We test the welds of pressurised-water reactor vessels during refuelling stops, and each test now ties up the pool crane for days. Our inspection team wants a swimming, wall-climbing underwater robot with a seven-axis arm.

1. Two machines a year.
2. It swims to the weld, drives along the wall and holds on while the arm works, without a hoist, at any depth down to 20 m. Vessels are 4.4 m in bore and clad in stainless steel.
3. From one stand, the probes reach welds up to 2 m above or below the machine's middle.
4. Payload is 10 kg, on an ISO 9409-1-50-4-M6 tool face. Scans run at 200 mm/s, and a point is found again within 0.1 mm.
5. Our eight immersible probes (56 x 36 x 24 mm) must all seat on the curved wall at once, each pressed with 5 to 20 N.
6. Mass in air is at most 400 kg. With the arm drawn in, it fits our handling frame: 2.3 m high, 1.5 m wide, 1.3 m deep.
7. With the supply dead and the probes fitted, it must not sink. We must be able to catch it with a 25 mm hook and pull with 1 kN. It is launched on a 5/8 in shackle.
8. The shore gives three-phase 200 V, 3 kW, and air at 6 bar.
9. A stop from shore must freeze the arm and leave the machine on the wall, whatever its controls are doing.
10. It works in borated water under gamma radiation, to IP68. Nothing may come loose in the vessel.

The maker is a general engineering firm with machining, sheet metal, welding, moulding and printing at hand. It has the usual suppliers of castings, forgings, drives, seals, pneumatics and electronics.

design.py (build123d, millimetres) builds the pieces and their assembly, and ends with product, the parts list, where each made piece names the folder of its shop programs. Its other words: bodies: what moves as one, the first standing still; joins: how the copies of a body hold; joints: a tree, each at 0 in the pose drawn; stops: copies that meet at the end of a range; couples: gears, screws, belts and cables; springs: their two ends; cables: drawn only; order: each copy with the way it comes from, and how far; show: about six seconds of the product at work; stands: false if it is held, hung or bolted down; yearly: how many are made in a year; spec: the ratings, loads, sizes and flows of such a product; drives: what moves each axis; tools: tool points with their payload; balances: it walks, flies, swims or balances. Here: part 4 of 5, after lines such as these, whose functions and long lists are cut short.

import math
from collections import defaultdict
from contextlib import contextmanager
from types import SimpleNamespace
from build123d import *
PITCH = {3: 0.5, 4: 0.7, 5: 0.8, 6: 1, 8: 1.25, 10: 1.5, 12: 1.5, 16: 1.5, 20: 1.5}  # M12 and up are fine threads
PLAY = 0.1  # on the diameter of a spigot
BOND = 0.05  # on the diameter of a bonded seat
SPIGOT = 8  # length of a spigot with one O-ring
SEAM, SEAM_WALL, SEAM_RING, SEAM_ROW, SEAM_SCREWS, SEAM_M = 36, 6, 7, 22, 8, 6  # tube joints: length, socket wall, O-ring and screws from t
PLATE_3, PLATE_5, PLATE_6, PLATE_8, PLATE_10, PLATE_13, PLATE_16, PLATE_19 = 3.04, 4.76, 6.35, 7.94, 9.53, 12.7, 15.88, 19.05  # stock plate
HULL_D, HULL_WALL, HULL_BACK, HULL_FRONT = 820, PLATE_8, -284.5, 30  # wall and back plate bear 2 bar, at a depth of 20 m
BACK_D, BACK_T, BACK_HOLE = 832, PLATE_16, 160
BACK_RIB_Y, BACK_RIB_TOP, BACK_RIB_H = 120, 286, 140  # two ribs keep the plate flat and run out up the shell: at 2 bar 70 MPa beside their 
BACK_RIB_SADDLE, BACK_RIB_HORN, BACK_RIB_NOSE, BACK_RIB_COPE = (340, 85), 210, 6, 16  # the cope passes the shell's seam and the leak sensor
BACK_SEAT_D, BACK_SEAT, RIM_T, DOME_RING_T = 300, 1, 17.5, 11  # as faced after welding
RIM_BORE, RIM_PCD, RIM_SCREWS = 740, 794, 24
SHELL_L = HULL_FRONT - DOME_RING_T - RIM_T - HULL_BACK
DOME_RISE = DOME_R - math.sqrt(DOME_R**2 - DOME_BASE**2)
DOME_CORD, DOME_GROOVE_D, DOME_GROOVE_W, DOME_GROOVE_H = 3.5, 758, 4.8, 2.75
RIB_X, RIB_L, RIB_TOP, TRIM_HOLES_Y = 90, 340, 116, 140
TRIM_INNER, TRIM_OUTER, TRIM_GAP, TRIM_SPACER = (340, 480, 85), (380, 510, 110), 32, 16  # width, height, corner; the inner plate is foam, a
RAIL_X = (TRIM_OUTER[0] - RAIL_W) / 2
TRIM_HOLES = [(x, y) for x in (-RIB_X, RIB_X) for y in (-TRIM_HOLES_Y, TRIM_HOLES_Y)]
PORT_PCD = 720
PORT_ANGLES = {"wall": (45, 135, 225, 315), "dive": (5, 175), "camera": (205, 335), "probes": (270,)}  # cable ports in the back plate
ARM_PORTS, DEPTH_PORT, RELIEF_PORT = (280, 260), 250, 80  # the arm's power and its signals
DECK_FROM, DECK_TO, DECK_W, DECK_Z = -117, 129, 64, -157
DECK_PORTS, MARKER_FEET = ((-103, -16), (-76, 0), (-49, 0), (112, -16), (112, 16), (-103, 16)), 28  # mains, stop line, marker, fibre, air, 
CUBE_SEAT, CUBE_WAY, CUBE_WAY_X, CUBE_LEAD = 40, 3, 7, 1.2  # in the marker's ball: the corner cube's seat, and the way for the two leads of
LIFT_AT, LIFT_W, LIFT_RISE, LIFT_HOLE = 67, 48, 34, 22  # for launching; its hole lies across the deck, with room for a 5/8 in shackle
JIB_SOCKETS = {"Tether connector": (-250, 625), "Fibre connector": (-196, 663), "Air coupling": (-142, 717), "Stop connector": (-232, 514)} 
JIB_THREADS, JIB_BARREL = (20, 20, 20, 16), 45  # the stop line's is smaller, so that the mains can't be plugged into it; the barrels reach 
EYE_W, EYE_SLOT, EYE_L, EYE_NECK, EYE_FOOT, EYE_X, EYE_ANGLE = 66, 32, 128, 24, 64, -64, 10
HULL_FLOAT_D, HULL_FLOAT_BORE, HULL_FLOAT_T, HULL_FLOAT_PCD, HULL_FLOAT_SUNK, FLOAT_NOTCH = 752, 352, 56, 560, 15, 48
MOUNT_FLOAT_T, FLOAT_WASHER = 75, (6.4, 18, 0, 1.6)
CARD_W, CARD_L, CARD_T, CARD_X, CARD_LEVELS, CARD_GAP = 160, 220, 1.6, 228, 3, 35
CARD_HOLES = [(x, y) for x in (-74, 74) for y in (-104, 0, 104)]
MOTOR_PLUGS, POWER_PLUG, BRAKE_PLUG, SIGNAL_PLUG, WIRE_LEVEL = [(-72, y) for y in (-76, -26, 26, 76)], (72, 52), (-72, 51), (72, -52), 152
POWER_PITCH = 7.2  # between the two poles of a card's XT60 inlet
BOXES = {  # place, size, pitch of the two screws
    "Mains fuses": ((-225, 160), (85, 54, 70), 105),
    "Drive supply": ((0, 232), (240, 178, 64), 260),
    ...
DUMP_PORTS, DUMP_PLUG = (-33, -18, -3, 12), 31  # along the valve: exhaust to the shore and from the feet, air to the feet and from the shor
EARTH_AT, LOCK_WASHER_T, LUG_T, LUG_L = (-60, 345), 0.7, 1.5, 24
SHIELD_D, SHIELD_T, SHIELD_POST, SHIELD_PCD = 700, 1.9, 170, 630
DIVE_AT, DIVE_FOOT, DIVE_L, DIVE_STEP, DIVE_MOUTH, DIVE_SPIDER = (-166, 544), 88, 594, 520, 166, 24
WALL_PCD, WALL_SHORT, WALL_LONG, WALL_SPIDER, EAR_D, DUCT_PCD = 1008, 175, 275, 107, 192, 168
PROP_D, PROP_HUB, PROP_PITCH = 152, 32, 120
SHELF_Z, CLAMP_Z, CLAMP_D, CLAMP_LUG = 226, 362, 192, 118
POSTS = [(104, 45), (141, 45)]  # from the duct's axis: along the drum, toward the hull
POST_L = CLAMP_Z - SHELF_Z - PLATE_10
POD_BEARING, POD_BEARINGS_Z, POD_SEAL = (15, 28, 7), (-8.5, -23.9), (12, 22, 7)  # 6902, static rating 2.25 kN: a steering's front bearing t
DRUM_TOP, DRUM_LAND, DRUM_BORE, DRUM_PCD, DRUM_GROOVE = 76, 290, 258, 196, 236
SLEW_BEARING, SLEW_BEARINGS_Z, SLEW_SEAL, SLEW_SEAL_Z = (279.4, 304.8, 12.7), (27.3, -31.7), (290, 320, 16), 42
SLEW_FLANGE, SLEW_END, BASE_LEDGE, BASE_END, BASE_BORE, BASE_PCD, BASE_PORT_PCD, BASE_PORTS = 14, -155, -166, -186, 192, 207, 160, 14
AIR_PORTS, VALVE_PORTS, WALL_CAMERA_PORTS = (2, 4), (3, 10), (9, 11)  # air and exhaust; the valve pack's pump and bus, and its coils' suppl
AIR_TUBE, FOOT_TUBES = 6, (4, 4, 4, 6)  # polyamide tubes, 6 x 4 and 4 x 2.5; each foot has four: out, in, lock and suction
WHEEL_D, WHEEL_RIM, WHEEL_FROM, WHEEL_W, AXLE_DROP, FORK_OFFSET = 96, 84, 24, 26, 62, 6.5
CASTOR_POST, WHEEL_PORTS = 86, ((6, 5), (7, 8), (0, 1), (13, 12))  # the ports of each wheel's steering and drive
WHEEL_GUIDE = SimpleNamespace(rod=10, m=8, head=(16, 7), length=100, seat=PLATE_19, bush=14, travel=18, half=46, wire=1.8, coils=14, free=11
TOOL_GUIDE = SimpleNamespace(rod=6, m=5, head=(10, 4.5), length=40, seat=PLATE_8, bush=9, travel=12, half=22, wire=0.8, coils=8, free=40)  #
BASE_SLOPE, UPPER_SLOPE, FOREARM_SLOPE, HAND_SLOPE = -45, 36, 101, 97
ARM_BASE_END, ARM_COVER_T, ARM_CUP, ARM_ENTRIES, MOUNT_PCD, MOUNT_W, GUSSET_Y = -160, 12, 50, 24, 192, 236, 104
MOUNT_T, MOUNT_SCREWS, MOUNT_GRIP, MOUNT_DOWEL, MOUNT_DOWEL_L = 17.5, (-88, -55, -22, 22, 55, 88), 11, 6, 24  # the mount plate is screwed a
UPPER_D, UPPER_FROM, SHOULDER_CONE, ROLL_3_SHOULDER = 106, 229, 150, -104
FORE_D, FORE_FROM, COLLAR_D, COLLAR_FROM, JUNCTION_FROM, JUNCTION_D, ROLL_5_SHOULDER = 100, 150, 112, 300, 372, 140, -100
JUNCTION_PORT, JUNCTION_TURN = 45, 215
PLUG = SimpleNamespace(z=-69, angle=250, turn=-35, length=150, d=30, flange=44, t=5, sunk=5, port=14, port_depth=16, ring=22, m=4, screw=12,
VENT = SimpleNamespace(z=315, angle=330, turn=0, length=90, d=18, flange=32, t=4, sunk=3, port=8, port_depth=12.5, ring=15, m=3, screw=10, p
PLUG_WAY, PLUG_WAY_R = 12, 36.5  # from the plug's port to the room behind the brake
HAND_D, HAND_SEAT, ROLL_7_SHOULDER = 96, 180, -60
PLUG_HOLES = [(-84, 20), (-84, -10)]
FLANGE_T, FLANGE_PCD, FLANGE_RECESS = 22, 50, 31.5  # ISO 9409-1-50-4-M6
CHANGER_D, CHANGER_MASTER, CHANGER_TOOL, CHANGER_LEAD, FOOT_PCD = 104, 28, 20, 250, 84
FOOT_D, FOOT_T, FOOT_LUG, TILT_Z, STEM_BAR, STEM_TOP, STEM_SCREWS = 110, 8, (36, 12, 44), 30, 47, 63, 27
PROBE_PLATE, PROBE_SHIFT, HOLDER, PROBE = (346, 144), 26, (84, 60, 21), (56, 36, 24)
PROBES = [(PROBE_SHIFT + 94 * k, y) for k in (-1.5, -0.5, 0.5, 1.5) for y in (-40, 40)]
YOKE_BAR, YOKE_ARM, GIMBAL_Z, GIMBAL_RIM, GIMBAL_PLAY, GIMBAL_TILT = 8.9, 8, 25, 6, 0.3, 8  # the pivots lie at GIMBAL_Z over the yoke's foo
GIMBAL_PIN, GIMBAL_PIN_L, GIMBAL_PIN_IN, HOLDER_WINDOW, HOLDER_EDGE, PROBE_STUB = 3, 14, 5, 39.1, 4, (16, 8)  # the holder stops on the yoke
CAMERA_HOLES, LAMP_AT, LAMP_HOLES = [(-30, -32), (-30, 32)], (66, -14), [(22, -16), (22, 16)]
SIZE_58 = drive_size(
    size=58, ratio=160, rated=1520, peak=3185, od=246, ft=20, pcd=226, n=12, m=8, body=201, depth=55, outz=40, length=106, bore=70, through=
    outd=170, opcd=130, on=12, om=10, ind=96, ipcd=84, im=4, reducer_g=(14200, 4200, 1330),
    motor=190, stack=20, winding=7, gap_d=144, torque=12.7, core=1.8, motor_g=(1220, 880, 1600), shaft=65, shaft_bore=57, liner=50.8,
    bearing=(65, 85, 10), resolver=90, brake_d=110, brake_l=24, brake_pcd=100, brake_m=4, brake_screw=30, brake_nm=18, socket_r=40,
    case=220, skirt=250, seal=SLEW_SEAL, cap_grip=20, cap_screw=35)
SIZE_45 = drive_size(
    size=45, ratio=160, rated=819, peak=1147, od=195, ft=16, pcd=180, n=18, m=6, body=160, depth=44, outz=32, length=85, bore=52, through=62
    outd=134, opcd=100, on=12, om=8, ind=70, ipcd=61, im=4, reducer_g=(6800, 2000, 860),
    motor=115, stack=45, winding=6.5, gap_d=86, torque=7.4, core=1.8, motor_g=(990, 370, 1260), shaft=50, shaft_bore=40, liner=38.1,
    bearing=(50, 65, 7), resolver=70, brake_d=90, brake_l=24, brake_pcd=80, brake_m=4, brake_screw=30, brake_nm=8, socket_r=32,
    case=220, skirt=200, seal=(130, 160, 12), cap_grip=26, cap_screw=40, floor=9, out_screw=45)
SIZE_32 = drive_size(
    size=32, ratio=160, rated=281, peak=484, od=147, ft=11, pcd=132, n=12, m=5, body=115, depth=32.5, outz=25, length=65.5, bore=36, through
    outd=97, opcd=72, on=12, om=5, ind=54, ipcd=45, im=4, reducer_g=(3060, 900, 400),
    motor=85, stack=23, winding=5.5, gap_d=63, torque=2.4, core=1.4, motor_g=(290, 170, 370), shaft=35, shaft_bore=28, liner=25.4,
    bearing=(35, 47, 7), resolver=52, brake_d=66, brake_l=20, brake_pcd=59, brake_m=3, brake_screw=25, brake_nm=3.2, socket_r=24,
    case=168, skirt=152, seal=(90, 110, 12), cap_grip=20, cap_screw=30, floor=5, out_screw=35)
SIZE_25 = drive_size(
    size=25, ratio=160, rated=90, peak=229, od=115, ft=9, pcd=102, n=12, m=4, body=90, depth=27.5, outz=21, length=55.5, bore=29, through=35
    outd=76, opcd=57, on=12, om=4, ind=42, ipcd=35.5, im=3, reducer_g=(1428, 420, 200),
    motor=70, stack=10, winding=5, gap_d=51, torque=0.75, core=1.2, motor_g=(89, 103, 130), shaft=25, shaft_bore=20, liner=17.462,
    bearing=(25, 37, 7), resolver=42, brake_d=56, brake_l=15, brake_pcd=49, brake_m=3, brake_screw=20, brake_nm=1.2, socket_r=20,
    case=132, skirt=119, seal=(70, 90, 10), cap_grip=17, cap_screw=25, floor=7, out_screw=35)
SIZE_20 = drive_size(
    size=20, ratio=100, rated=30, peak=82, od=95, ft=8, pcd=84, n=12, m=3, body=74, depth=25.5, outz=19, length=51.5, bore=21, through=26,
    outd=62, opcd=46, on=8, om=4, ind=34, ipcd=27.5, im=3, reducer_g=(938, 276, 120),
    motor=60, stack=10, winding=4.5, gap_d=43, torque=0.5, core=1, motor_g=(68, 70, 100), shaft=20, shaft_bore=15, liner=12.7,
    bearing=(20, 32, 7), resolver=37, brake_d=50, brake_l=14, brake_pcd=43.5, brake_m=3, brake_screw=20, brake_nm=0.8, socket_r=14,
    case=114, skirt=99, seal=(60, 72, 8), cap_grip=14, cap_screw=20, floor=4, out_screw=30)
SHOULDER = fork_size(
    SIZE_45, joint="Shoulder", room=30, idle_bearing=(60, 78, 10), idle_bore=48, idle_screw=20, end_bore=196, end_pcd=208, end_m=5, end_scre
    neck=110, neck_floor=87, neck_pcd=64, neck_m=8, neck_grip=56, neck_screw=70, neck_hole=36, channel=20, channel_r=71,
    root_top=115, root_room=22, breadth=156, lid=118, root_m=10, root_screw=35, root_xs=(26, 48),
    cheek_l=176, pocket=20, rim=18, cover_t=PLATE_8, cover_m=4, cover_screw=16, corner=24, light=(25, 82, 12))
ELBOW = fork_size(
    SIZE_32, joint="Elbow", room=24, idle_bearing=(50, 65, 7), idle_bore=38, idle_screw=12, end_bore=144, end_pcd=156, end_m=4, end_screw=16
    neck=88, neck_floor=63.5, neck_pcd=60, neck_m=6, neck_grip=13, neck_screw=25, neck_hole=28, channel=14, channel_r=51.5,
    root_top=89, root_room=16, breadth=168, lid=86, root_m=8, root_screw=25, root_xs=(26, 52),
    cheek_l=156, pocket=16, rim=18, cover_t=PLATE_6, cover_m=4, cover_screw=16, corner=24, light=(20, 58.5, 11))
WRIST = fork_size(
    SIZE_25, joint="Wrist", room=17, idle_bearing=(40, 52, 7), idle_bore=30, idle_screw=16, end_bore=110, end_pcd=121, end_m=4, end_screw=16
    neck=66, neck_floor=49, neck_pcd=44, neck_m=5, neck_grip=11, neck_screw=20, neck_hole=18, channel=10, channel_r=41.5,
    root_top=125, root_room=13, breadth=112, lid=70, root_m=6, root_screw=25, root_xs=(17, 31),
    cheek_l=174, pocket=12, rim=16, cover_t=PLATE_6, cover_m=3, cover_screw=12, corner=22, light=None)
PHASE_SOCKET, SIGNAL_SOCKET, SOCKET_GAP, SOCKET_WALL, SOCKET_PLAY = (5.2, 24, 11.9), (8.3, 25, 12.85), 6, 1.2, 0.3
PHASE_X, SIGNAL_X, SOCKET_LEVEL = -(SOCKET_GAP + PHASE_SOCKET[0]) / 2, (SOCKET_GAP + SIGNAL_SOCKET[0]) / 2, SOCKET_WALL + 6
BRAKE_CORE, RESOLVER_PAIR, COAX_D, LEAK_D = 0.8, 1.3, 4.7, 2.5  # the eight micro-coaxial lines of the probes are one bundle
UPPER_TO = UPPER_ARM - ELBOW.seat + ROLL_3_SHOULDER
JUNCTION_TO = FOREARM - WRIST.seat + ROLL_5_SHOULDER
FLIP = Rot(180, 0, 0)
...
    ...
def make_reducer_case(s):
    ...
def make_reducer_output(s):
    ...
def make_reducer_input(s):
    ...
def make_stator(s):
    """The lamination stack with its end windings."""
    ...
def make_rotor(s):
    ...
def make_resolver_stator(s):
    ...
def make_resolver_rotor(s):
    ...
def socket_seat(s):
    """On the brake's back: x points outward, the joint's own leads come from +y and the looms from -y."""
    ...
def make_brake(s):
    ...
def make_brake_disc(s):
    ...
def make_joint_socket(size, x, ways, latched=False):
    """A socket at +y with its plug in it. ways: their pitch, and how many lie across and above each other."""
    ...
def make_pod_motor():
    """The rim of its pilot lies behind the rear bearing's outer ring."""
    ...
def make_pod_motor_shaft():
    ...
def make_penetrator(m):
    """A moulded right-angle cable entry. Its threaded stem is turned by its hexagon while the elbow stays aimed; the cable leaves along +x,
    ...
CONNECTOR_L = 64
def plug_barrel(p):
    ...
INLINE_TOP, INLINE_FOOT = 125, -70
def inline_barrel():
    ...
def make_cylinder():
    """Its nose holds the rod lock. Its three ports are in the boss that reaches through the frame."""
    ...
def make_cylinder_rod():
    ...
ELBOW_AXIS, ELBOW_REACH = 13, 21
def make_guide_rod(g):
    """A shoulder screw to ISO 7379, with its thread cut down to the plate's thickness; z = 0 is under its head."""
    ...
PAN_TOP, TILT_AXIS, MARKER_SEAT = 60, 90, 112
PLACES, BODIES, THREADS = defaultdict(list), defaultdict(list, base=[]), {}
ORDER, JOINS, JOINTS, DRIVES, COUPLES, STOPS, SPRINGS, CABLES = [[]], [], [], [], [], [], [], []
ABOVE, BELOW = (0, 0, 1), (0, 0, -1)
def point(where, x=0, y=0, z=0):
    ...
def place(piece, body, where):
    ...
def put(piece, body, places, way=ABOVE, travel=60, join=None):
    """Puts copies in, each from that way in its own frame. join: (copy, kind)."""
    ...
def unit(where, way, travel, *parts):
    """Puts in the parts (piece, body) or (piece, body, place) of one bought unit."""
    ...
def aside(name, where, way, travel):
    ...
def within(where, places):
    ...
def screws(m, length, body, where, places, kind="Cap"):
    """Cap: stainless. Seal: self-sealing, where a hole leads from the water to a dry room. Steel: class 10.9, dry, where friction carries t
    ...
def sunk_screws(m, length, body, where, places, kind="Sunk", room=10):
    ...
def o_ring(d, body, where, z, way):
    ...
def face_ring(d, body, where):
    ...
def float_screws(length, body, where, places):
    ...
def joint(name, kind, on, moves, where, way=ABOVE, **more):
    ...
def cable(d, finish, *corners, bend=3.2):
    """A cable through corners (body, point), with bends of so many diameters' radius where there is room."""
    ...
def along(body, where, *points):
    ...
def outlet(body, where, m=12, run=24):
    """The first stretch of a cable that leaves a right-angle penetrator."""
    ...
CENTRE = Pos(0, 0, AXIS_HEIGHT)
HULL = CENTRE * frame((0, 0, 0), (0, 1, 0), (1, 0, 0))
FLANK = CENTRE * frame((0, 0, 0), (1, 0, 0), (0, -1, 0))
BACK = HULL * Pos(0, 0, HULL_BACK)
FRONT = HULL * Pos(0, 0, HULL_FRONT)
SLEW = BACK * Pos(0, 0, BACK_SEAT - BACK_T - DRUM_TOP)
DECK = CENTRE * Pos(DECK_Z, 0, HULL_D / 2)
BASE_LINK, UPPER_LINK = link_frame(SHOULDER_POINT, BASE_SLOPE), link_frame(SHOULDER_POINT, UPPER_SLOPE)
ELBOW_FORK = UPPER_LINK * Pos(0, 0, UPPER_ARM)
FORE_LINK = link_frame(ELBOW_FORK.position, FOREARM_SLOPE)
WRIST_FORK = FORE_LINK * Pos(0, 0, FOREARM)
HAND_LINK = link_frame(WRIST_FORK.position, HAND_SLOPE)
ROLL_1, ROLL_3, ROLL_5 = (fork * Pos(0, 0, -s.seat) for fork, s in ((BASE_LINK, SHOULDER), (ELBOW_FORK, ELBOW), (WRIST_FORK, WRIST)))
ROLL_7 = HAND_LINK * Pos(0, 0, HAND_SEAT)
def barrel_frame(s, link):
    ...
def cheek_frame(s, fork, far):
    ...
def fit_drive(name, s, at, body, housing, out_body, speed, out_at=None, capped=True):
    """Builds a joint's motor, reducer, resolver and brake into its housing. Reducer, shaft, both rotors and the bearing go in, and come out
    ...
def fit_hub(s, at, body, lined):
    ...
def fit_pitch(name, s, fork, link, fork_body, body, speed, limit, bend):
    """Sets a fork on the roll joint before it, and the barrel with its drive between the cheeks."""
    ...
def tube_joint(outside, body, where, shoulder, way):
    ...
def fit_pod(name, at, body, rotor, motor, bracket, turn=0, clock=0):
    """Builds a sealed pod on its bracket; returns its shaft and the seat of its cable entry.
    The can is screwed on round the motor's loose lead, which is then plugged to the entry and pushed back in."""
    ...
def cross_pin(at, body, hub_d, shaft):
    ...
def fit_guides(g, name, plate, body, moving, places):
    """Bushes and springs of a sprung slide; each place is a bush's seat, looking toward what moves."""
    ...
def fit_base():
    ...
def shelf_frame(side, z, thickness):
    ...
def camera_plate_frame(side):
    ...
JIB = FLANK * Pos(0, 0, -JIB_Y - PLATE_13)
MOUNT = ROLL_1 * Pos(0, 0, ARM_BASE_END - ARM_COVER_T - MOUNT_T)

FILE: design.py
def weld_hull():
    """All seams are TIG welded; those of shell, back plate, rim and deck are tight all round. The rim and the drum's seat are faced afterwards."""
    back = put("Back plate", "hull", BACK)
    ribs = [put("Back rib", "hull", BACK * frame((0, side * BACK_RIB_Y + PLATE_10 / 2, 0), (1, 0, 0), (0, -1, 0)), (0, 1, 0), 30, (back, "weld")) for side in (-1, 1)]
    shell = put("Hull shell", "hull", BACK, ABOVE, BACK_RIB_HORN + 20, (back, "weld"))
    JOINS.extend([rib, shell, "weld"] for rib in ribs)
    put("Hull rim", "hull", BACK * Pos(0, 0, SHELL_L), ABOVE, 30, (shell, "weld"))
    deck = put("Deck", "hull", DECK, ABOVE, 30, (shell, "weld"))
    put("Lifting lug", "hull", DECK * frame((LIFT_AT, PLATE_13 / 2, PLATE_19), (1, 0, 0), (0, -1, 0)), (0, 1, 0), 30, (deck, "weld"))
    put("Jib", "hull", JIB, (0, 1, 0), 40, (shell, "weld"))
    put("Recovery eye", "hull", FLANK * Rot(EYE_ANGLE, 0, 0) * Pos(EYE_X, -HULL_D / 2, -PLATE_19 / 2), (0, -1, 0), 40, (shell, "weld"))
    gussets = [put("Mount gusset", "hull", FLANK * Pos(0, 0, z), (0, -1, 0), 40, (shell, "weld")) for z in (GUSSET_Y, -GUSSET_Y - PLATE_13)]
    for side, name in ((-1, "Near boom"), (1, "Far boom")):
        put("Duct shelf", "hull", shelf_frame(side, SHELF_Z, PLATE_10), (0, -1, 0), 40, (shell, "weld"))
        boom = put(name, "hull", CENTRE, (0, side, 0), 60, (shell, "weld"))
        put("Camera plate", "hull", camera_plate_frame(side), (1, 0, 0), 30, (boom, "weld"))
    return gussets


def fit_thruster(name, duct, at, spider_z, way, travel, turn):
    rotor = f"{name} propeller"
    with aside(name, at, way, travel):
        copy = put(duct, "hull", at)
        pod = at * Pos(0, 0, spider_z)
        with aside(f"{name} pod", pod, BELOW, spider_z + 80):
            shaft, entry = fit_pod(name, pod, "hull", rotor, "Thruster motor", "Spider", turn)
            put("Propeller", rotor, pod, ABOVE, 40)
            cross_pin(pod, rotor, PROP_HUB, shaft)
        sunk_screws(4, 20, "hull", at, spider_screws(spider_z))
    joint(name, "hinge", "hull", rotor, pod)
    return copy, entry


def port_at(angle, turn=0):
    return BACK * hull_port(angle) * Rot(0, 0, turn)


def card_frame(side, level):
    return BACK * Pos(side * CARD_X, 0, CARD_GAP + level * (CARD_GAP + CARD_T)) * Rot(0, 0, 90 - 90 * side)


def fit_hull():
    with aside("hull weldment", HULL, ABOVE, 90):
        gussets = weld_hull()
        with aside("mount plate", MOUNT, ABOVE, 30):
            plate = put("Mount plate", "hull", MOUNT)
            put("Mount dowel", "hull", within(MOUNT, over_gussets([0], -MOUNT_DOWEL_L / 2)), BELOW, 30, (plate, "press"))
        screws(6, 25, "hull", MOUNT, over_gussets(MOUNT_SCREWS, MOUNT_GRIP))
        for side, under in zip((1, -1), gussets):  # two layers of foam are bonded to each gusset
            for layer in range(2):
                z = side * (GUSSET_Y + PLATE_13 + (layer + 0.5) * MOUNT_FLOAT_T) - MOUNT_FLOAT_T / 2
                under = put("Mount float", "hull", FLANK * Pos(0, 0, z), (0, -1, 0), 40, (under, "glue"))
        for angles in PORT_ANGLES.values():
            put("Penetrator", "hull", [port_at(a) for a in angles], ABOVE, 20)
        put("Large penetrator", "hull", [port_at(a) for a in ARM_PORTS], ABOVE, 20)
        put("Depth sensor", "hull", port_at(DEPTH_PORT), ABOVE, 50)
        put("Relief valve", "hull", port_at(RELIEF_PORT), ABOVE, 20)
        ring = BACK * Pos(0, 0, -BACK_T - HULL_FLOAT_T)
        put("Hull float", "hull", ring, BELOW, 70)
        float_screws(50, "hull", ring, bolt_circle(HULL_FLOAT_PCD, 6, HULL_FLOAT_SUNK, under=True))
        for k, (angle, ear) in enumerate(zip(PORT_ANGLES["wall"], wall_ducts()), 1):
            _, entry = fit_thruster(f"wall thrust {k}", "Upper wall duct" if angle < 180 else "Lower wall duct", BACK * ear, WALL_SPIDER, ABOVE, 340, 180)
            screws(4, 35, "hull", BACK * ear, bolt_circle(DUCT_PCD, 4, -BACK_T, under=True))
            cable(6, "black rubber", *outlet("hull", port_at(angle), run=52), *outlet("hull", entry, run=20)[::-1])
    screws(8, 35, "hull", BACK, bolt_circle(DRUM_PCD, 12, 0), "Steel")
    for k, (side, angle, camera_angle) in enumerate(zip((-1, 1), PORT_ANGLES["dive"][::-1], PORT_ANGLES["camera"]), 1):
        posts = CENTRE * Pos(DIVE_AT[0], side * DIVE_AT[1], SHELF_Z + PLATE_10)
        seats = [(x, -side * y) for x, y in POSTS]
        put("Duct post", "hull", within(posts, on_face(seats, 0)), ABOVE, 30)
        screws(8, 25, "hull", posts, on_face(seats, -PLATE_10, under=True))
        at = shelf_frame(side, CLAMP_Z, PLATE_19)
        clamp = put("Duct clamp", "hull", at, (0, 0, -side), 30)
        screws(8, 35, "hull", posts, on_face(seats, POST_L + PLATE_19))
        foot = CENTRE * Pos(DIVE_AT[0], side * DIVE_AT[1], DIVE_FOOT) * Rot(0, 0, 90 * side)
        duct, entry = fit_thruster(f"dive thrust {k}", "Dive duct", foot, DIVE_SPIDER, ABOVE, 460, -90 * side + 180)
        screws(6, 30, "hull", at, [clamp_screw(-16)])
        JOINS.append([clamp, duct, "clamp"])
        put("Duct bumper", "hull", foot * Pos(0, 0, DIVE_STEP), ABOVE, 90, (duct, "glue"))
        cable(6, "black rubber", *outlet("hull", port_at(angle), run=75), *along("hull", CENTRE, (-300, side * 504, -13)), *outlet("hull", entry, run=40)[::-1])
        plate, (camera, lamp) = camera_plate_frame(side), camera_places()
        out, inside = (PLATE_10, 0) if side < 0 else (0, PLATE_10)
        put("Camera", "hull", plate * camera * Pos(0, 0, out - side * 50), (0, 0, -side), 40)
        screws(6, 20, "hull", plate * camera, on_face(CAMERA_HOLES, inside, under=side < 0))
        put("Lamp", "hull", plate * lamp * Pos(0, 0, inside + side * 36), (1, 0, 0), 120)
        screws(6, 20, "hull", plate * lamp, on_face(LAMP_HOLES, out, under=side > 0))
        cable(6, "black rubber", *outlet("hull", port_at(camera_angle), run=60), *along("hull", CENTRE, (-305, side * 505, -215), (-262, side * 515, -300), (-290, side * 515, -395),
              (-190, side * 530, -440)),
              *along("hull", plate * camera, (-85, 10, out - side * 50), (-52, 10, out - side * 50)))
        cable(4, "black rubber", *along("hull", plate * camera, (-52, -30, out - side * 25), (-75, -30, out - side * 25), (-75, -40, inside + side * 36)),
              *along("hull", plate * lamp, (-75, -10, inside + side * 36), (-42, -10, inside + side * 36)))
    top = DECK * Pos(0, 0, PLATE_19)
    glands = within(top, on_face(DECK_PORTS, 0))
    put("Gland", "hull", glands, ABOVE, 20)
    sockets = within(JIB, on_face(JIB_SOCKETS.values(), PLATE_13))
    for name, where, m in zip(JIB_SOCKETS, sockets, JIB_THREADS):  # the tether's lines come to their far ends
        put(name, "hull", where, ABOVE, JIB_BARREL + 10)
        put(f"Thin nut M{m}x1.5", "hull", where * Pos(0, 0, -PLATE_13) * FLIP, ABOVE, JIB_BARREL)
    cable(5, "black rubber", *along("hull", CENTRE, (-75, -484, 381), (-75, -484, 412), (10, -484, 398), (38, -484, 362), (-23, -484, 336), (-50, -484, 362)), bend=8)  # the lanyard on the near clamp
    loops = [[(-262, -10, 690), (-300, -25, 600), (-262, -16, 510)], [(-165, -30, 745), (-120, -45, 640), (-45, -45, 570)], [(-233, -12, 514)]]
    for where, gland, loop, finish in zip([sockets[i] for i in (0, 1, 3)], [glands[i] for i in (0, 3, 1)], loops, ("white rubber", "white rubber", "red rubber")):
        cable(7, finish, *along("hull", where, (0, 0, CONNECTOR_L), (0, 0, CONNECTOR_L + 28))[:2 if len(loop) > 1 else 1], *along("hull", CENTRE, *loop),
              *along("hull", gland, (0, 0, 50), (0, 0, 22)), bend=8)
    for side, gland, loop in ((1, glands[4], [(-130, -25, 785), (-70, 10, 745), (-40, 45, 600)]), (-1, glands[5], [(-185, -25, 735), (-255, 20, 580)])):  # air and exhaust pass their glands uncut
        x = side * (AIR_TUBE / 2 + PLAY)
        cable(AIR_TUBE, "white rubber", *along("hull", sockets[2], (x, 0, CONNECTOR_L), (x, 0, CONNECTOR_L + 34)), *along("hull", CENTRE, *loop), *along("hull", gland, (0, 0, 60), (0, 0, 22)), bend=8)
    pan, yoke, head = unit(top, ABOVE, 30, ("Marker base", "hull"), ("Marker yoke", "marker yoke"), ("Marker head", "marker"))
    screws(5, 16, "hull", top, on_face([(-MARKER_FEET, 0), (MARKER_FEET, 0)], 8))
    ball = put("Marker ball", "marker", top * Pos(0, 0, MARKER_SEAT), ABOVE, 30)
    screws(6, 25, "marker", top, [Pos(0, 0, MARKER_SEAT + 14)])
    put("Corner cube", "marker", top * Pos(0, 0, MARKER_SEAT + CUBE_SEAT), ABOVE, 40, (ball, "glue"))
    for finish, side in (("red rubber", -1), ("black rubber", 1)):  # the cube's lamp
        cable(CUBE_LEAD, finish, *along("marker", top * Pos(CUBE_WAY_X, side * CUBE_WAY / 4, MARKER_SEAT), (0, 0, -2), (0, 0, CUBE_SEAT + 2)))
    joint("marker pan", "hinge", "hull", "marker yoke", top, range=[-90, 90])
    joint("marker tilt", "hinge", "marker yoke", "marker", top * Pos(0, 0, TILT_AXIS), (0, 1, 0), range=[-15, 45])
    DRIVES.extend({"joint": name, "by": by, "rated": 1, "peak": 2, "speed": 30} for name, by in (("marker pan", [pan, yoke]), ("marker tilt", [yoke, head])))
    cable(6, "white rubber", *along("hull", top, (-19, 0, 50)), *along("hull", glands[2], (0, 0, 50), (0, 0, 22)))


def fit_electronics():
    way_in = SHELL_L + RIM_T + 20
    for name, (at, _, pitch) in BOXES.items():
        put(name, "hull", BACK * Pos(*at), ABOVE, way_in)
        put("Cap screw M4x10", "hull", within(BACK * Pos(*at), on_face([(-pitch / 2, 0), (pitch / 2, 0)], 4)), ABOVE, way_in)
    earth = BACK * Pos(*EARTH_AT)
    put("Earth lock washer", "hull", earth, ABOVE, way_in)
    put("Earth lug", "hull", earth * Pos(0, 0, LOCK_WASHER_T), ABOVE, way_in)
    put("Cap screw M6x10", "hull", earth * Pos(0, 0, LOCK_WASHER_T + LUG_T), ABOVE, way_in)
    for side in (-1, 1):
        for level in range(CARD_LEVELS):
            card = card_frame(side, level)
            put("Card standoff", "hull", within(card, on_face(CARD_HOLES, -CARD_GAP)), ABOVE, 20)
            put("Driver card", "hull", card, ABOVE, 30)
        screws(4, 8, "hull", card, on_face(CARD_HOLES, CARD_T))
    posts = within(BACK, bolt_circle(SHIELD_PCD, 4, 0))
    put("Stud M6x20", "hull", [p * Pos(0, 0, 12) for p in posts], ABOVE, 20)
    put("Shield post", "hull", posts, ABOVE, 30)
    put("Shield", "hull", BACK * Pos(0, 0, SHIELD_POST), ABOVE, 180)
    screws(8, 16, "hull", BACK, bolt_circle(SHIELD_PCD, 4, SHIELD_POST + SHIELD_T))


def close_hull():
    ring_at = FRONT * Pos(0, 0, -DOME_RING_T)
    with aside("lid", FRONT, ABOVE, 40):  # its ring is faced and grooved after the dome is welded on
        ring = put("Dome ring", "hull", ring_at)
        dome = put("Dome", "hull", FRONT * Pos(0, 0, DOME_RISE) * FLIP, BELOW, 30, (ring, "weld"))
        for side in (-1, 1):
            put("Trim rib", "hull", FRONT * frame((side * RIB_X - PLATE_13 / 2, 0, 0), (0, 1, 0), (1, 0, 0)), (0, 1, 0), 40, (dome, "weld"))
        put("Dome seal", "hull", ring_at * Pos(0, 0, DOME_GROOVE_H / 2), BELOW, 20)
    sunk_screws(6, 20, "hull", ring_at, bolt_circle(RIM_PCD, RIM_SCREWS, DOME_RING_T), room=150)
    outer = FRONT * Pos(0, 0, RIB_TOP + TRIM_GAP)
    put("Inner trim plate", "hull", FRONT * Pos(0, 0, RIB_TOP), ABOVE, 30)
    put("Trim spacer", "hull", within(FRONT, on_face(TRIM_HOLES, RIB_TOP)), ABOVE, 40)
    with aside("outer trim", outer, ABOVE, 30):
        put("Outer trim plate", "hull", outer)
        for side in (-1, 1):
            put("Trim rail", "hull", outer * Pos(side * RAIL_X, 0, -PLATE_13), BELOW, 20)
            screws(5, 12, "hull", outer * Pos(side * RAIL_X, 0), rail_screws(PLATE_3))
    screws(8, 45, "hull", outer, on_face(TRIM_HOLES, PLATE_3))


def keeper_tape(body, where, tube):
    """Self-fusing tape over a row of screws, so that none can drop into the reactor."""
    tape = place("Keeper tape", body, where)
    ORDER[-1].append({"put": [tape], "in_place": "wound"})
    JOINS.append([tape, tube, "glue"])  # it fuses to itself and grips by its stretch


def fit_plug(name, p, seat):
    with aside(name.lower(), seat, ABOVE, 20):
        put(name, "forearm", seat)
        face_ring(p.ring, "forearm", seat * FLIP)
    screws(p.m, p.screw, "forearm", seat, plug_screws(p, p.t))


def fit_arm():
    with aside("arm base", ROLL_1, ABOVE, 70):
        base = put("Arm base", "hull", ROLL_1)
        fit_drive("J1", SIZE_45, ROLL_1, "hull", base, "shoulder fork", 30)
        put("Arm base bumper", "hull", ROLL_1, ABOVE, 110, (base, "glue"))
        fit_hub(SIZE_45, ROLL_1, "shoulder fork", True)
        with aside("arm base cover", ROLL_1, BELOW, 30):
            put("Arm base cover", "hull", ROLL_1)
            o_ring(164, "hull", ROLL_1, ARM_BASE_END + SPIGOT / 2, ABOVE)
            entries = [ROLL_1 * p * Rot(0, 0, turn) for p, turn in zip(arm_entries(), (-120, 120))]
            put("Large penetrator", "hull", entries, ABOVE, 20)
            put("Penetrator", "hull", ROLL_1 * coax_entry(), ABOVE, 20)
    screws(10, 50, "hull", MOUNT, bolt_circle(MOUNT_PCD, 8, 0, under=True))
    for angle, entry in zip(ARM_PORTS, entries):  # they turn forward round the back plate's edge, clear of the steering pods as the hull slews
        cable(12, "black rubber", *outlet("hull", port_at(angle), 20, 9), *outlet("hull", entry, 20, 34)[::-1])
    cable(6, "black rubber", *outlet("hull", port_at(*PORT_ANGLES["probes"]), run=60), *outlet("hull", ROLL_1 * coax_entry(), run=30)[::-1])
    joint("J1", "hinge", "hull", "shoulder fork", ROLL_1, range=[-170, 170])
    fit_pitch("J2", SHOULDER, BASE_LINK, UPPER_LINK, "shoulder fork", "upper arm", 30, 105, UPPER_SLOPE - BASE_SLOPE)
    o_ring(UPPER_D - 2 * SEAM_WALL, "upper arm", UPPER_LINK, UPPER_FROM + SEAM_RING, ABOVE)
    tube = put("Upper arm tube", "upper arm", UPPER_LINK)
    tube_joint(UPPER_D, "upper arm", UPPER_LINK, UPPER_FROM, 1)
    with aside("J3 drive", ROLL_3, ABOVE, 60):
        housing = put("Upper arm housing", "upper arm", ROLL_3)
        fit_drive("J3", SIZE_32, ROLL_3, "upper arm", housing, "elbow fork", 38)
        fit_hub(SIZE_32, ROLL_3, "elbow fork", True)
        o_ring(UPPER_D - 2 * SEAM_WALL, "upper arm", ROLL_3, ROLL_3_SHOULDER - SEAM_RING, BELOW)
    tube_joint(UPPER_D, "upper arm", UPPER_LINK, UPPER_TO, -1)
    for z in (UPPER_FROM + SEAM_ROW, UPPER_TO - SEAM_ROW):
        keeper_tape("upper arm", UPPER_LINK * Pos(0, 0, z), tube)
    joint("J3", "hinge", "upper arm", "elbow fork", ROLL_3, range=[-170, 170])
    fit_pitch("J4", ELBOW, ELBOW_FORK, FORE_LINK, "elbow fork", "forearm", 30, 105, FOREARM_SLOPE - UPPER_SLOPE)
    o_ring(FORE_D - 2 * SEAM_WALL, "forearm", FORE_LINK, FORE_FROM + SEAM_RING, ABOVE)
    put("Forearm tube", "forearm", FORE_LINK)
    tube_joint(FORE_D, "forearm", FORE_LINK, FORE_FROM, 1)
    fit_plug("Purge valve", VENT, FORE_LINK * plug_seat(VENT))
    with aside("junction", FORE_LINK, ABOVE, 60):
        put("Junction housing", "forearm", JUNCTION)
        o_ring(COLLAR_D - 2 * SEAM_WALL, "forearm", FORE_LINK, JUNCTION_FROM - SEAM_RING, BELOW)
        put("Probe connector", "forearm", within(JUNCTION, junction_port(3)), ABOVE, 20)  # capped: the probes are calibrated through it on deck
    tube_joint(COLLAR_D, "forearm", FORE_LINK, JUNCTION_FROM, -1)
    with aside("J5 drive", ROLL_5, ABOVE, 60):
        housing = put("Forearm housing", "forearm", ROLL_5)
        fit_drive("J5", SIZE_25, ROLL_5, "forearm", housing, "wrist fork", 75)
        fit_hub(SIZE_25, ROLL_5, "wrist fork", True)
        o_ring(COLLAR_D - 2 * SEAM_WALL, "forearm", ROLL_5, ROLL_5_SHOULDER - SEAM_RING, BELOW)
    tube_joint(COLLAR_D, "forearm", FORE_LINK, JUNCTION_TO, -1)
    fit_plug("Probe plug", PLUG, PROBE_PLUG)
    joint("J5", "hinge", "forearm", "wrist fork", ROLL_5, range=[-170, 170])
    fit_pitch("J6", WRIST, WRIST_FORK, HAND_LINK, "wrist fork", "hand", 30, 105, HAND_SLOPE - FOREARM_SLOPE)
    cover = cheek_frame(WRIST, WRIST_FORK, 0) * Pos(0, 0, WRIST.cheek_t + WRIST.cover_t)
    put("Plug bracket", "wrist fork", cover, ABOVE, 20)
    screws(3, 16, "wrist fork", cover, cover_screws(WRIST, PLATE_5)[1:3])
    put("Inline plug", "wrist fork", cover, ABOVE, 40)
    screws(4, 10, "wrist fork", cover, on_face(PLUG_HOLES, 0, under=True))
    with aside("J7 drive", ROLL_7, ABOVE, 60):
        housing = put("Hand housing", "hand", ROLL_7)
        fit_drive("J7", SIZE_20, ROLL_7, "hand", housing, "tool", 94)
        fit_hub(SIZE_20, ROLL_7, "tool", False)
        o_ring(HAND_D - 2 * SEAM_WALL, "hand", ROLL_7, ROLL_7_SHOULDER - SEAM_RING, BELOW)
    tube_joint(HAND_D, "hand", ROLL_7, ROLL_7_SHOULDER, -1)
    joint("J7", "hinge", "hand", "tool", ROLL_7, range=[-160, 160])
    inline, slanted = cover * inline_barrel(), PROBE_PLUG * plug_barrel(PLUG)
    cable(9, "red rubber", *along("forearm", slanted, (0, 0, PLUG.length), (0, 0, PLUG.length + 35)), *along("forearm", FORE_LINK, (-250, 100, 465), (-215, 100, 590)),
          *along("wrist fork", WRIST_FORK, (-25, -150, -195)),
          *along("wrist fork", inline, (0, 0, INLINE_FOOT - 35), (0, 0, INLINE_FOOT)), bend=12)  # long enough for half a turn of J5
    # The tool's cable isn't wound round the hand: its slack is a bight that goes behind the hand and comes back, and pays out whichever way J6 and J7 turn
    cable(8, "red rubber", *along("wrist fork", inline, (0, 0, INLINE_TOP), (0, 0, INLINE_TOP + 30)),
          *along("hand", HAND_LINK, *[(*polar(r, angle), z) for r, angle, z in ((120, 215, 165), (104, 165, 178), (104, 108, 182))]),
          *along("tool", CHANGER, *[(*polar(r, angle), 14) for r, angle in ((104, 108), (96, 160), (104, 205), (112, CHANGER_LEAD), (CHANGER_D / 2 - 2, CHANGER_LEAD))]), bend=5)


JUNCTION, PROBE_PLUG = FORE_LINK * Rot(0, 0, JUNCTION_TURN), ROLL_5 * plug_seat(PLUG)
TOOL_FLANGE = ROLL_7 * Pos(0, 0, SIZE_20.hub_top - SPIGOT)
CHANGER = TOOL_FLANGE * Pos(0, 0, FLANGE_T)
TOOL_FOOT = CHANGER * Pos(0, 0, CHANGER_MASTER + CHANGER_TOOL)
STEM = Pos((TOOL_FOOT * Pos(0, 0, TILT_Z)).position)


def fit_probe(k, at, plate):
    """Each probe has its own sprung slide and gimbal, so that it seats on a curved wall."""
    g, yoke, holder, probe = TOOL_GUIDE, f"yoke {k}", f"holder {k}", f"probe {k}"
    seat = STEM * Pos(*at, STEM_TOP + g.seat)
    foot = seat * Pos(0, 0, g.length - g.seat)
    pivots, guides = foot * Pos(0, 0, GIMBAL_Z), within(seat, probe_guides(0))
    bush = fit_guides(g, "Tool", plate, "tool", yoke, guides)

    def pins(body, into, reach, angles):
        put("Gimbal pin", body, within(pivots, radial(reach - 2 * GIMBAL_PIN_IN, 0, angles)), ABOVE, 20, (into, "press"))

    with aside(f"probe gimbal {k}", foot, ABOVE, 40):
        arms = put("Probe yoke", yoke, foot * frame((-PLATE_13 / 2, 0, 0), (0, 1, 0), (1, 0, 0)))
        with aside(f"held probe {k}", foot, ABOVE, 40):
            ring = put("Probe holder", holder, pivots * Pos(0, 0, GIMBAL_RIM - HOLDER[2]))
            head = put("Probe", probe, pivots, ABOVE, 40)
            pins(holder, ring, PROBE[0], (0, 180))
        pins(yoke, arms, HOLDER[1], (90, 270))
    rod = put("Tool guide rod", yoke, [p * Pos(0, 0, -g.seat) * FLIP for p in guides], ABOVE, 55)
    joint(f"probe float {k}", "slide", "tool", yoke, foot, BELOW, range=[0, g.travel])
    STOPS.extend({"joint": f"probe float {k}", "at": end, "between": pair} for end, pair in ((0, [rod, plate]), (g.travel, [arms, bush])))
    for name, on, moves, axis, pair in ((f"probe pitch {k}", yoke, holder, (0, 1, 0), [ring, arms]), (f"probe roll {k}", holder, probe, (1, 0, 0), [head, ring])):
        joint(name, "hinge", on, moves, pivots, axis, range=[-GIMBAL_TILT, GIMBAL_TILT], holds_by="load")  # the wall sets both
        STOPS.extend({"joint": name, "at": end, "between": pair} for end in (-GIMBAL_TILT, GIMBAL_TILT))
    stub, end = -PROBE[2] / 2 - PROBE_STUB[1], polar(CHANGER_D / 2, math.copysign(90 - (at[0] - PROBE_SHIFT) / 5, at[1]))
    cable(3, "white rubber", *along(probe, pivots, (PROBE_STUB[0], 0, stub), (PROBE_STUB[0], 0, stub - 12)), *along("tool", seat, (PROBE_STUB[0], 0, -45)),
          *along("tool", CHANGER, (1.35 * end[0], 1.35 * end[1], 70), (1.3 * end[0], 1.3 * end[1], 38), (*end, 38)))


def fit_tool():
    s = SIZE_20
    flange = put("Tool flange", "tool", TOOL_FLANGE, ABOVE, 30)
    screws(s.om, s.out_screw, "tool", TOOL_FLANGE, output_screws(s, SPIGOT + s.floor), "Seal")
    put("Flange dowel", "tool", CHANGER * Pos(FLANGE_PCD / 2, 0, -6), ABOVE, 20, (flange, "press"))
    put("Changer master", "tool", CHANGER, ABOVE, 30)
    screws(6, 20, "tool", CHANGER, bolt_circle(FLANGE_PCD, 4, 13))
    put("Changer plate", "tool", CHANGER, ABOVE, 30)
    put("Tool foot", "tool", TOOL_FOOT, ABOVE, 30)
    screws(5, 16, "tool", TOOL_FOOT, bolt_circle(FOOT_PCD, 4, FOOT_T))
    with aside("probe head", STEM, (0, -1, 0), 80):
        put("Tool stem", "tool", STEM * frame((0, PLATE_19 / 2, 0), (1, 0, 0), (0, -1, 0)))
        plate = put("Probe plate", "tool", STEM * Pos(0, 0, STEM_TOP), ABOVE, 30)
        screws(6, 20, "tool", STEM, stem_screws(STEM_TOP + PLATE_8))
        for k, at in enumerate(PROBES, 1):
            fit_probe(k, at, plate)
    screws(10, 30, "tool", TOOL_FOOT, [Pos(0, PLATE_19 / 2 + FOOT_LUG[1], TILT_Z) * Rot(-90, 0, 0)])


ARM_DRIVES = (SIZE_45, SIZE_45, SIZE_32, SIZE_32, SIZE_25, SIZE_25, SIZE_20)


def sleeved(cores):
    """The diameter of a bundle of cores, packed to three quarters, in its sleeve."""
    return round(math.sqrt(sum(d * d for d in cores) / 0.75) + 1, 1)


def looms(drives, tool=False):
    """The power and the signal loom for these drives: three phases and two brake cores, and three resolver pairs, for each; four cores for the tool changer."""
    return sleeved([d for s in drives for d in 3 * [s.core] + 2 * [BRAKE_CORE]] + 4 * tool * [BRAKE_CORE]), sleeved(3 * len(drives) * [RESOLVER_PAIR])


def leak_loop(body, where, r, z, start, *lead):
    """Sensing cable once round a circle, and the lead to its start."""
    corners = [(*polar(r / math.cos(math.radians(7.5)), start + 7.5 + 15 * k), z) for k in range(23)]
    loop = along(body, where, (*polar(r, start), z), *corners, (*polar(r, start - 15), z))
    cable(LEAK_D, "yellow rubber", *loop, bend=r / LEAK_D)
    cable(LEAK_D, "yellow rubber", *lead, loop[0])


def plug_in(s, body, at, power, signal):
    """A joint's own two looms, from their starts. They turn flat behind the brake into their plugs; the brake's two cores come with the phases, and go into the signal plug."""
    seat, end, (power_d, signal_d) = at * socket_seat(s), -SIGNAL_SOCKET[1] / 2, looms([s])
    for d, finish, x, level, lead in ((power_d, "red rubber", PHASE_X, SOCKET_LEVEL, power), (signal_d, "grey rubber", SIGNAL_X, SOCKET_LEVEL, signal),
                                      (2 * BRAKE_CORE, "red rubber", SIGNAL_X, SOCKET_LEVEL + 4.5, power)):
        r = max(3.2 * d, 7.5)
        cable(d, finish, *lead, *along(body, seat, (x - 2.5 * r, end - r, level), (x, end - r, level), (x, end + 2, level)))

def wire_hull():
    """The cables inside the hull, which run over the boxes and ribs and under the shield."""
    def run(*points):
        return along("hull", BACK, *[(*p, WIRE_LEVEL)[:3] for p in points])

    def box(name, x=0):
        (bx, by), size, _ = BOXES[name]
        return run((bx + x, by, size[2] + 8), (bx + x, by))

    def port(angle):
        return run((*polar(PORT_PCD / 2, angle), 7 - BACK_T), polar(PORT_PCD / 2, angle))

    def gland(k):
        x, z, spread = DECK_PORTS[k][1], DECK_Z + DECK_PORTS[k][0] - HULL_BACK, 35 * (min(k, 3) - 1)
        past = [(x, 372, z), (x, 372), (x, 250)] if z > SHIELD_POST else [(x, 374, z), (spread, 352, z + 30), (spread, 352)]
        return run((x, HULL_D / 2 + PLATE_19 + 20, z), *past)

    def plug(side, level, at):
        x, top = at[0] + math.copysign(42 - 7 * level, at[0]), WIRE_LEVEL - CARD_GAP - level * (CARD_GAP + CARD_T)
        return along("hull", card_frame(side, level), (*at, CARD_T + 7), (x, at[1], CARD_T + 7), (x, at[1], top))

    def motor(side, level, k):
        return plug(side, level, MOTOR_PLUGS[k])

    def through_slew(k, beside=0):
        """From a port of the base's cover up the liner, so many pitches of the ports to one side."""
        port_angle, angle = ((k + 0.5 + turn) * 360 / BASE_PORTS for turn in (0, beside))
        way = [(*polar(BASE_PORT_PCD / 2, port_angle), z) for z in (SLEW_END - 4, SLEW_END + 14)]
        way += [(*polar(r, angle), z) for r, z in ((60, SLEW_END + 14), (59, BASE_END + 13), (18, BASE_END + 13))]
        return *along("base", SLEW, *way), *run(polar(18, angle))

    def dump(y, top):
        (bx, by), size, _ = BOXES["Dump valve"]
        return run((bx, by + y, size[2] + top), (bx, by + y))

    def air_through_slew(k):
        """From the base cover's inner elbow in a wide turn round the brake."""
        angle = (k + 0.5) * 360 / BASE_PORTS
        way = ((66, 42, SLEW_END + 8), (60, 72, SLEW_END - 6), (54, 100, BASE_END + 13), (10, 180, BASE_END + 13))
        return (*along("base", SLEW * inner_elbow(k), (5, 0, ELBOW_AXIS), (ELBOW_REACH + 12, 0, ELBOW_AXIS)), *along("base", SLEW, *[(*polar(r, angle - back), z) for r, back, z in way]),
                *run(polar(10, angle - 180)))

    cable(7, "white rubber", *gland(0), *box("Mains fuses", -15)[::-1])
    cable(7, "white rubber", *box("Mains fuses", 15), *box("Drive supply", -50)[::-1])
    lug_x, lug_y = EARTH_AT
    cable(3.5, "green yellow rubber", *gland(0)[:3], *run((lug_x - 50, lug_y + 15, 54), (lug_x - 50, lug_y, LOCK_WASHER_T + 3), (lug_x - LUG_L + 2, lug_y, LOCK_WASHER_T + 3)))  # protective earth
    cable(5, "white rubber", *box("Drive supply", -30), *run((-60, 0)), *box("Control supply", -30)[::-1])
    cable(8, "red rubber", *box("Drive supply", 50), *run((90, -120)), *box("Stop contactor", -14)[::-1])
    cable(4, "red rubber", *box("Stop contactor", 14), *run((120, -215), (-120, -215)), *box("Shunt regulator")[::-1])
    minus = box("Drive supply", 66)[::-1]
    cable(4, "black rubber", *box("Shunt regulator", 12), *run((-108, -130)), *minus)
    cable(5, "red rubber", *gland(1), *run((70, -125)), *box("Stop contactor")[::-1])
    cable(5, "white rubber", *gland(3), *run((-70, -120)), *box("Fibre converter")[::-1])
    for k, y, lane in ((4, DUMP_PORTS[3], -88), (5, DUMP_PORTS[0], -98)):  # air and exhaust: from the deck to the dump valve, and from there through the slew
        cable(AIR_TUBE, "white rubber", *gland(k), *run((lane, 130), (lane, -130)), *dump(y, -12)[::-1])
    for k, y in zip(AIR_PORTS, DUMP_PORTS[2:0:-1]):
        cable(AIR_TUBE, "blue rubber", *air_through_slew(k), *dump(y, -12)[::-1])
    for level in range(2):  # the brake loops of the two cards of arm and slew, through the second and third pole
        cable(5, "red rubber", *box("Stop contactor", -20 + 6 * level), *run((108 + 7 * level, -130)), *plug(1, level, BRAKE_PLUG)[::-1])
    cable(4, "red rubber", *box("Stop contactor", 14), *box("Branch fuses", 11)[::-1])
    cable(3, "white rubber", *box("Branch fuses", 1), *run((50, -120)), *gland(2)[::-1])  # the marker's supply, and its command line
    cable(3, "grey rubber", *box("Controller", -50), *run((44, -120)), *gland(2)[::-1])
    cable(3, "black rubber", *gland(2), *minus)
    cable(4, "red rubber", *box("Control supply", 18), *box("Branch fuses", -11)[::-1])
    cable(3, "red rubber", *box("Branch fuses", -7), *run((100, -300)), *port(ARM_PORTS[0])[::-1])  # the tool changer's supply
    cable(3, "red rubber", *box("Branch fuses", -3), *run((180, -150)), *box("Stop contactor", -7)[::-1])  # the valves' 24 V, through the fourth pole
    cable(3, "red rubber", *box("Branch fuses", 5), *run((180, -158)), *box("Stop contactor", 4)[::-1])  # the suction pump's 24 V after a stop, through the break contact
    cable(3, "red rubber", *box("Stop contactor", 20), *run((200, -140), (-100, -140)), *dump(DUMP_PLUG, 20)[::-1])
    cable(4, "red rubber", *box("Stop contactor", 20), *through_slew(VALVE_PORTS[1])[::-1])  # a core for the valve pack's coils, and one for its pump after a stop
    cable(4, "red rubber", *box("Control supply", 30), *box("Controller", 30)[::-1])
    cable(4, "red rubber", *box("Control supply", -10), *box("Fibre converter", 20)[::-1])
    cable(4, "red rubber", *box("Control supply", 42), *box("Flaw detector", -10)[::-1])
    cable(COAX_D, "white rubber", *port(*PORT_ANGLES["probes"]), *run((75, -330), (75, 120)), *box("Flaw detector", -30)[::-1])
    cable(4, "grey rubber", *box("Flaw detector", 20), *box("Fibre converter", -6)[::-1])
    cable(4, "grey rubber", *box("Fibre converter", 10), *box("Controller", -45)[::-1])
    for finish, x in (("red rubber", -2), ("black rubber", 2)):
        cable(2, finish, *box("Backup battery", x), *box("Controller", 50 + x)[::-1])
    cable(3, "grey rubber", *box("Inclinometer"), *run((60, 130)), *box("Controller", 20)[::-1])
    cable(3, "grey rubber", *box("Leak sensor"), *run((-60, 130)), *box("Controller", 45)[::-1])
    # The leak sensor's cable lies all round the hull's corner and the base's chamber, so that some of it is the lowest thing there at any slew
    (x, y), size, _ = BOXES["Leak sensor"]
    leak_loop("hull", BACK, HULL_D / 2 - HULL_WALL - 5, 4, 124, *run((x - 6, y, size[2] + 8), (x - 6, y, 32), (*polar(385, 124), 32)))
    leak_loop("base", SLEW, BASE_BORE / 2 - 6, SLEW_END + 18, 130, *box("Leak sensor", 6), *run((-6, 4)),
              *along("base", SLEW, (-6, 4, BASE_END + 13), (*polar(59, 130), BASE_END + 13), (*polar(60, 130), SLEW_END + 18)))
    cable(LEAK_D, "yellow rubber", *box("Leak sensor"), *run((-75, 130), (-75, -330)), *port(ARM_PORTS[1])[::-1])  # the arm's is the third zone
    cable(3, "grey rubber", *box("Stop contactor", 8), *run((150, -200)), *box("Controller", 38)[::-1])
    cable(3, "grey rubber", *run((*polar(PORT_PCD / 2, DEPTH_PORT), 39 - BACK_T), polar(PORT_PCD / 2, DEPTH_PORT)), *box("Controller", -35)[::-1])
    cable(4, "grey rubber", *through_slew(VALVE_PORTS[0]), *box("Controller")[::-1])
    for k, x in zip(WALL_CAMERA_PORTS, (-2, 6)):
        cable(4, "grey rubber", *through_slew(k), *run((-80, -120)), *box("Fibre converter", x)[::-1])
    cable(5, "black rubber", *port(PORT_ANGLES["camera"][0]), *box("Fibre converter", -22)[::-1])
    cable(5, "black rubber", *port(PORT_ANGLES["camera"][1]), *run((290, -190), (-150, -190)), *box("Fibre converter", -14)[::-1])
    for k, pair in enumerate(WHEEL_PORTS):  # each pod's cable parts at its penetrator: the phases go to a card, the encoder's cores to the controller
        for level, base_port in enumerate(pair):
            cable(4, "grey rubber", *through_slew(base_port), *motor(-1, level, k)[::-1])
            cable(3, "grey rubber", *through_slew(base_port, 0.5), *box("Controller", 4 * (2 * k + level) - 14)[::-1])
    down_the_liner = [(*source, *run(at), *along("base", SLEW, (*at, SIZE_58.brake_end - 14))) for source, at in ((motor(1, 1, 3), (0, 11)), (box("Controller", 25), (6, 3)))]
    plug_in(SIZE_58, "base", SLEW, *down_the_liner)
    cable(looms(ARM_DRIVES)[1], "grey rubber", *port(ARM_PORTS[1]), *box("Controller", -25)[::-1])  # the arm's resolvers
    for n, s in enumerate(ARM_DRIVES):  # J1 to J7
        cable(looms([s])[0], "red rubber", *motor(1, n // 4, n % 4), *run((95 - 5 * n, -130), (95 - 5 * n, -300)), *port(ARM_PORTS[0])[::-1])
    for side, (upper, lower, dive) in ((1, (45, 315, 5)), (-1, (135, 225, 175))):
        for k, angle, y in ((3, upper, 132), (0, lower, -132), (2, dive, 124)):
            way = run((side * 120, y), (side * (340 if angle == dive else 285), y))
            cable(5, "black rubber", *motor(side, 2, k if side > 0 else 3 - k), *way, *port(angle)[::-1])
            cable(3, "grey rubber", *port(angle), *way[::-1], *box("Controller", side * (28 + 4 * k))[::-1])  # the thruster's Hall sensors
        for level in range(CARD_LEVELS):
            around = run((side * 200, -124), (side * 340, -124))[side > 0:]
            feed, back = (plug(side, level, (POWER_PLUG[0], POWER_PLUG[1] + pole * POWER_PITCH / 2)) for pole in (-1, 1))
            cable(6, "red rubber", *box("Stop contactor", 14), *around, *feed[::-1])
            cable(6, "black rubber", *back, *minus)
            cable(5, "grey rubber", *box("Controller", side * (5 + 5 * level)), *run((side * 160, -135), (side * 346, -135)), *plug(side, level, SIGNAL_PLUG)[::-1])


def wire_arm():
    """Branched looms, through the hollow roll drives and round the idle side of the pitch drives. At each joint its own eleven cores leave for its two sockets,
    and the others pass it uncut. The probes' lines go with them as far as the forearm, and the leak sensor's cable to the hand."""
    def bundle(n):
        """The cables that come to joint n: diameter, finish, and the place of each in the bundle."""
        power, signal = looms(ARM_DRIVES[n - 1:], tool=n <= 5)
        beside = (power + signal) / 4 + 0.1
        lines = [(power, "red rubber", -beside, 0), (signal, "grey rubber", beside, 0), (LEAK_D, "yellow rubber", 0, -beside)]
        return lines + [(COAX_D, "white rubber", 0, beside + 1.2)] * (n <= 5)

    def branches(n, body, at, start):
        plug_in(ARM_DRIVES[n - 1], body, at, *2 * [along(body, at, start)])

    def fork_point(n, x, y):
        """Where the looms part, under roll joint n."""
        return x, y, ARM_DRIVES[n - 1].brake_end - 32

    def to_probe_plug(beside):
        angle = PLUG.angle + beside
        return *along("forearm", ROLL_5, (*polar(PLUG_WAY_R + 2, angle), SIZE_25.brake_end - 22), (*polar(PLUG_WAY_R - 2, angle), PLUG.z)), *along("forearm", PROBE_PLUG, (0, 0, 2))

    entries = [*arm_entries(), arm_entries()[1], coax_entry()]
    for (d, finish, x, y), entry in zip(bundle(1), entries):
        cable(d, finish, *along("hull", ROLL_1 * entry, (0, 0, -6), (0, 0, -20)), *along("hull", ROLL_1, fork_point(1, x, y), (x, y, SIZE_45.brake_end - 12)))
    stages = ((1, SHOULDER, ROLL_1, BASE_LINK, UPPER_LINK, ROLL_3, "hull", "shoulder fork", "upper arm"),
              (3, ELBOW, ROLL_3, ELBOW_FORK, FORE_LINK, ROLL_5, "upper arm", "elbow fork", "forearm"),
              (5, WRIST, ROLL_5, WRIST_FORK, HAND_LINK, ROLL_7, "forearm", "wrist fork", "hand"))
    for n, s, roll, fork, link, next_roll, before, fork_body, body in stages:
        barrel, way, pocket, room = barrel_frame(s, link), s.way_z - s.root_foot, s.span / 2 + s.cheek_t - s.pocket / 2 + 2, s.brake_end - s.room / 2
        parting = s.channel_r - 8
        branches(n, before, roll, fork_point(n, 0, 0))
        for d, finish, x, y in bundle(n + 1)[:3 if s is WRIST else 4]:
            cable(d, finish, *along(before, roll, fork_point(n, x, y)), *along(fork_body, fork, (x, y, way - y), (x, pocket + y, way - y), (x, pocket + y, y), (x, s.middle - room - y, y)),
                  *along(body, barrel, (x, -parting / 2, room + y)))
        branches(n + 1, body, barrel, (0, 0, room))
        for d, finish, x, y in bundle(n + 2):
            turn = [(*polar(parting - x, angle), room + y) for angle in (285, 335, 20, 60)]  # this half turn is the pitch joint's slack
            end = along(body, link, (y, -x, s.neck_floor + s.neck_grip + 3))
            if s is not WRIST:
                end += along(body, next_roll, fork_point(n + 2, x, y))
            if s is ELBOW and d == COAX_D:
                end[1:] = to_probe_plug(-3)
            cable(d, finish, *along(body, barrel, (x, -parting / 2, room + y), *turn, (y, s.channel_r - x, room + y), (y, s.channel_r - x, s.middle + x)), *end)
    plug_in(SIZE_20, "hand", ROLL_7, *[along("hand", HAND_LINK, (0, -x, WRIST.neck_floor + WRIST.neck_grip + 3)) for _, _, x, _ in bundle(7)[:2]])
    cable(COAX_D, "white rubber", *along("forearm", JUNCTION * junction_port(3)[0], (0, 0, -62), (0, 0, -7)))  # the test socket's branch
    cable(3, "red rubber", *along("forearm", ROLL_5, fork_point(5, 0, 0)), *to_probe_plug(4))  # the tool changer's supply


fit_base()
fit_hull()
fit_arm()
fit_tool()
fit_electronics()
close_hull()
wire_hull()
wire_arm()


def fitted(name, part):
    """The copies of a piece in their places; notes the threads that were cut in it."""
    THREADS[name] = [f for f in FEATURES if "male" in f]
    THREADS[name] += [{"male": False, "d": f["tap"], "pitch": PITCH[f["tap"]], "from": point(p), "to": point(p, z=-f["tap_depth"])} for f in FEATURES if "tap" in f for p in f["places"]]
    FEATURES.clear()
    return [where * part for where in PLACES[name]]


if __name__ == "__main__":
    assembly = Compound(children=[
        *fitted("Slew housing", make_slew_housing()),  # Slew housing
        *fitted("Motor bearing 58 inner ring", make_inner_ring(*SIZE_58.bearing)),  # Motor bearing 58 inner ring
        *fitted("Motor bearing 58 outer ring", make_outer_ring(*SIZE_58.bearing)),  # Motor bearing 58 outer ring
        *fitted("Stator 58", make_stator(SIZE_58)),  # Stator 58
        *fitted("Reducer case 58", make_reducer_case(SIZE_58)),  # Reducer case 58
        *fitted("Reducer output 58", make_reducer_output(SIZE_58)),  # Reducer output 58
        *fitted("Reducer input 58", make_reducer_input(SIZE_58)),  # Reducer input 58
        *fitted("Motor shaft 58", make_motor_shaft(SIZE_58)),  # Motor shaft 58
        *fitted("Rotor 58", make_rotor(SIZE_58)),  # Rotor 58
        *fitted("Resolver stator 58", make_resolver_stator(SIZE_58)),  # Resolver stator 58
        *fitted("Resolver rotor 58", make_resolver_rotor(SIZE_58)),  # Resolver rotor 58
        *fitted("Brake 58", make_brake(SIZE_58)),  # Brake 58
        *fitted("Brake disc 58", make_brake_disc(SIZE_58)),  # Brake disc 58
        *fitted("Socket holder", make_socket_holder()),  # Socket holder
        *fitted("Joint socket", make_joint_socket(PHASE_SOCKET, PHASE_X, (3.5, 1, 3))),  # Joint socket
        *fitted("Joint signal socket", make_joint_socket(SIGNAL_SOCKET, SIGNAL_X, (3, 2, 4), latched=True)),  # Joint signal socket
        *fitted("Slew ring", make_slew_ring()),  # Slew ring
        *fitted("Slew bearing inner ring", make_inner_ring(*SLEW_BEARING)),  # Slew bearing inner ring
        *fitted("Slew bearing outer ring", make_outer_ring(*SLEW_BEARING)),  # Slew bearing outer ring
        *fitted("Slew seal", make_lip_seal(*SLEW_SEAL)),  # Slew seal
        *fitted("Slew drum", make_slew_drum()),  # Slew drum
        *fitted("Bearing keeper", make_bearing_keeper()),  # Bearing keeper
        *fitted("Bearing spacer", make_bearing_spacer()),  # Bearing spacer
        *fitted("Seal keeper", make_seal_keeper()),  # Seal keeper
        *fitted("Cable liner 58", make_cable_liner(SIZE_58)),  # Cable liner 58
        *fitted("Base frame", make_base_frame()),  # Base frame
        *fitted("Base float", make_base_float()),  # Base float
        *fitted("Float washer", make_ring(*FLOAT_WASHER)),  # Float washer
        *fitted("Base cover", make_base_cover()),  # Base cover
        *fitted("Penetrator", make_penetrator(12)),  # Penetrator
        *fitted("Wheel bush", make_wheel_bush()),  # Wheel bush
        *fitted("Wheel spring", make_wheel_spring()),  # Wheel spring
        *fitted("Pod nose", make_pod_nose()),  # Pod nose
        *fitted("Pod bearing inner ring", make_inner_ring(*POD_BEARING)),  # Pod bearing inner ring
        *fitted("Pod bearing outer ring", make_outer_ring(*POD_BEARING)),  # Pod bearing outer ring
        *fitted("Pod shaft", make_pod_shaft()),  # Pod shaft
        *fitted("Pod seal", make_lip_seal(*POD_SEAL)),  # Pod seal
        *fitted("Gear motor", make_pod_motor()),  # Gear motor
        *fitted("Gear motor shaft", make_pod_motor_shaft()),  # Gear motor shaft
        *fitted("Wheel carrier", make_wheel_carrier()),  # Wheel carrier
        *fitted("Pod can", make_pod_can()),  # Pod can
        *fitted("Wheel fork", make_wheel_fork()),  # Wheel fork
        *fitted("Wheel", make_wheel()),  # Wheel
        *fitted("Tyre", make_ring(WHEEL_RIM + BOND, WHEEL_D, WHEEL_FROM, WHEEL_FROM + WHEEL_W, 2.5)),  # Tyre
        *fitted("Cross pin 28", make_ring(0, 4, 0, 28, 0.4)),  # Cross pin 28
        *fitted("Wheel guide rod", make_guide_rod(WHEEL_GUIDE)),  # Wheel guide rod
        *fitted("Foot cylinder", make_cylinder()),  # Foot cylinder
        *fitted("Foot rod", make_cylinder_rod()),  # Foot rod
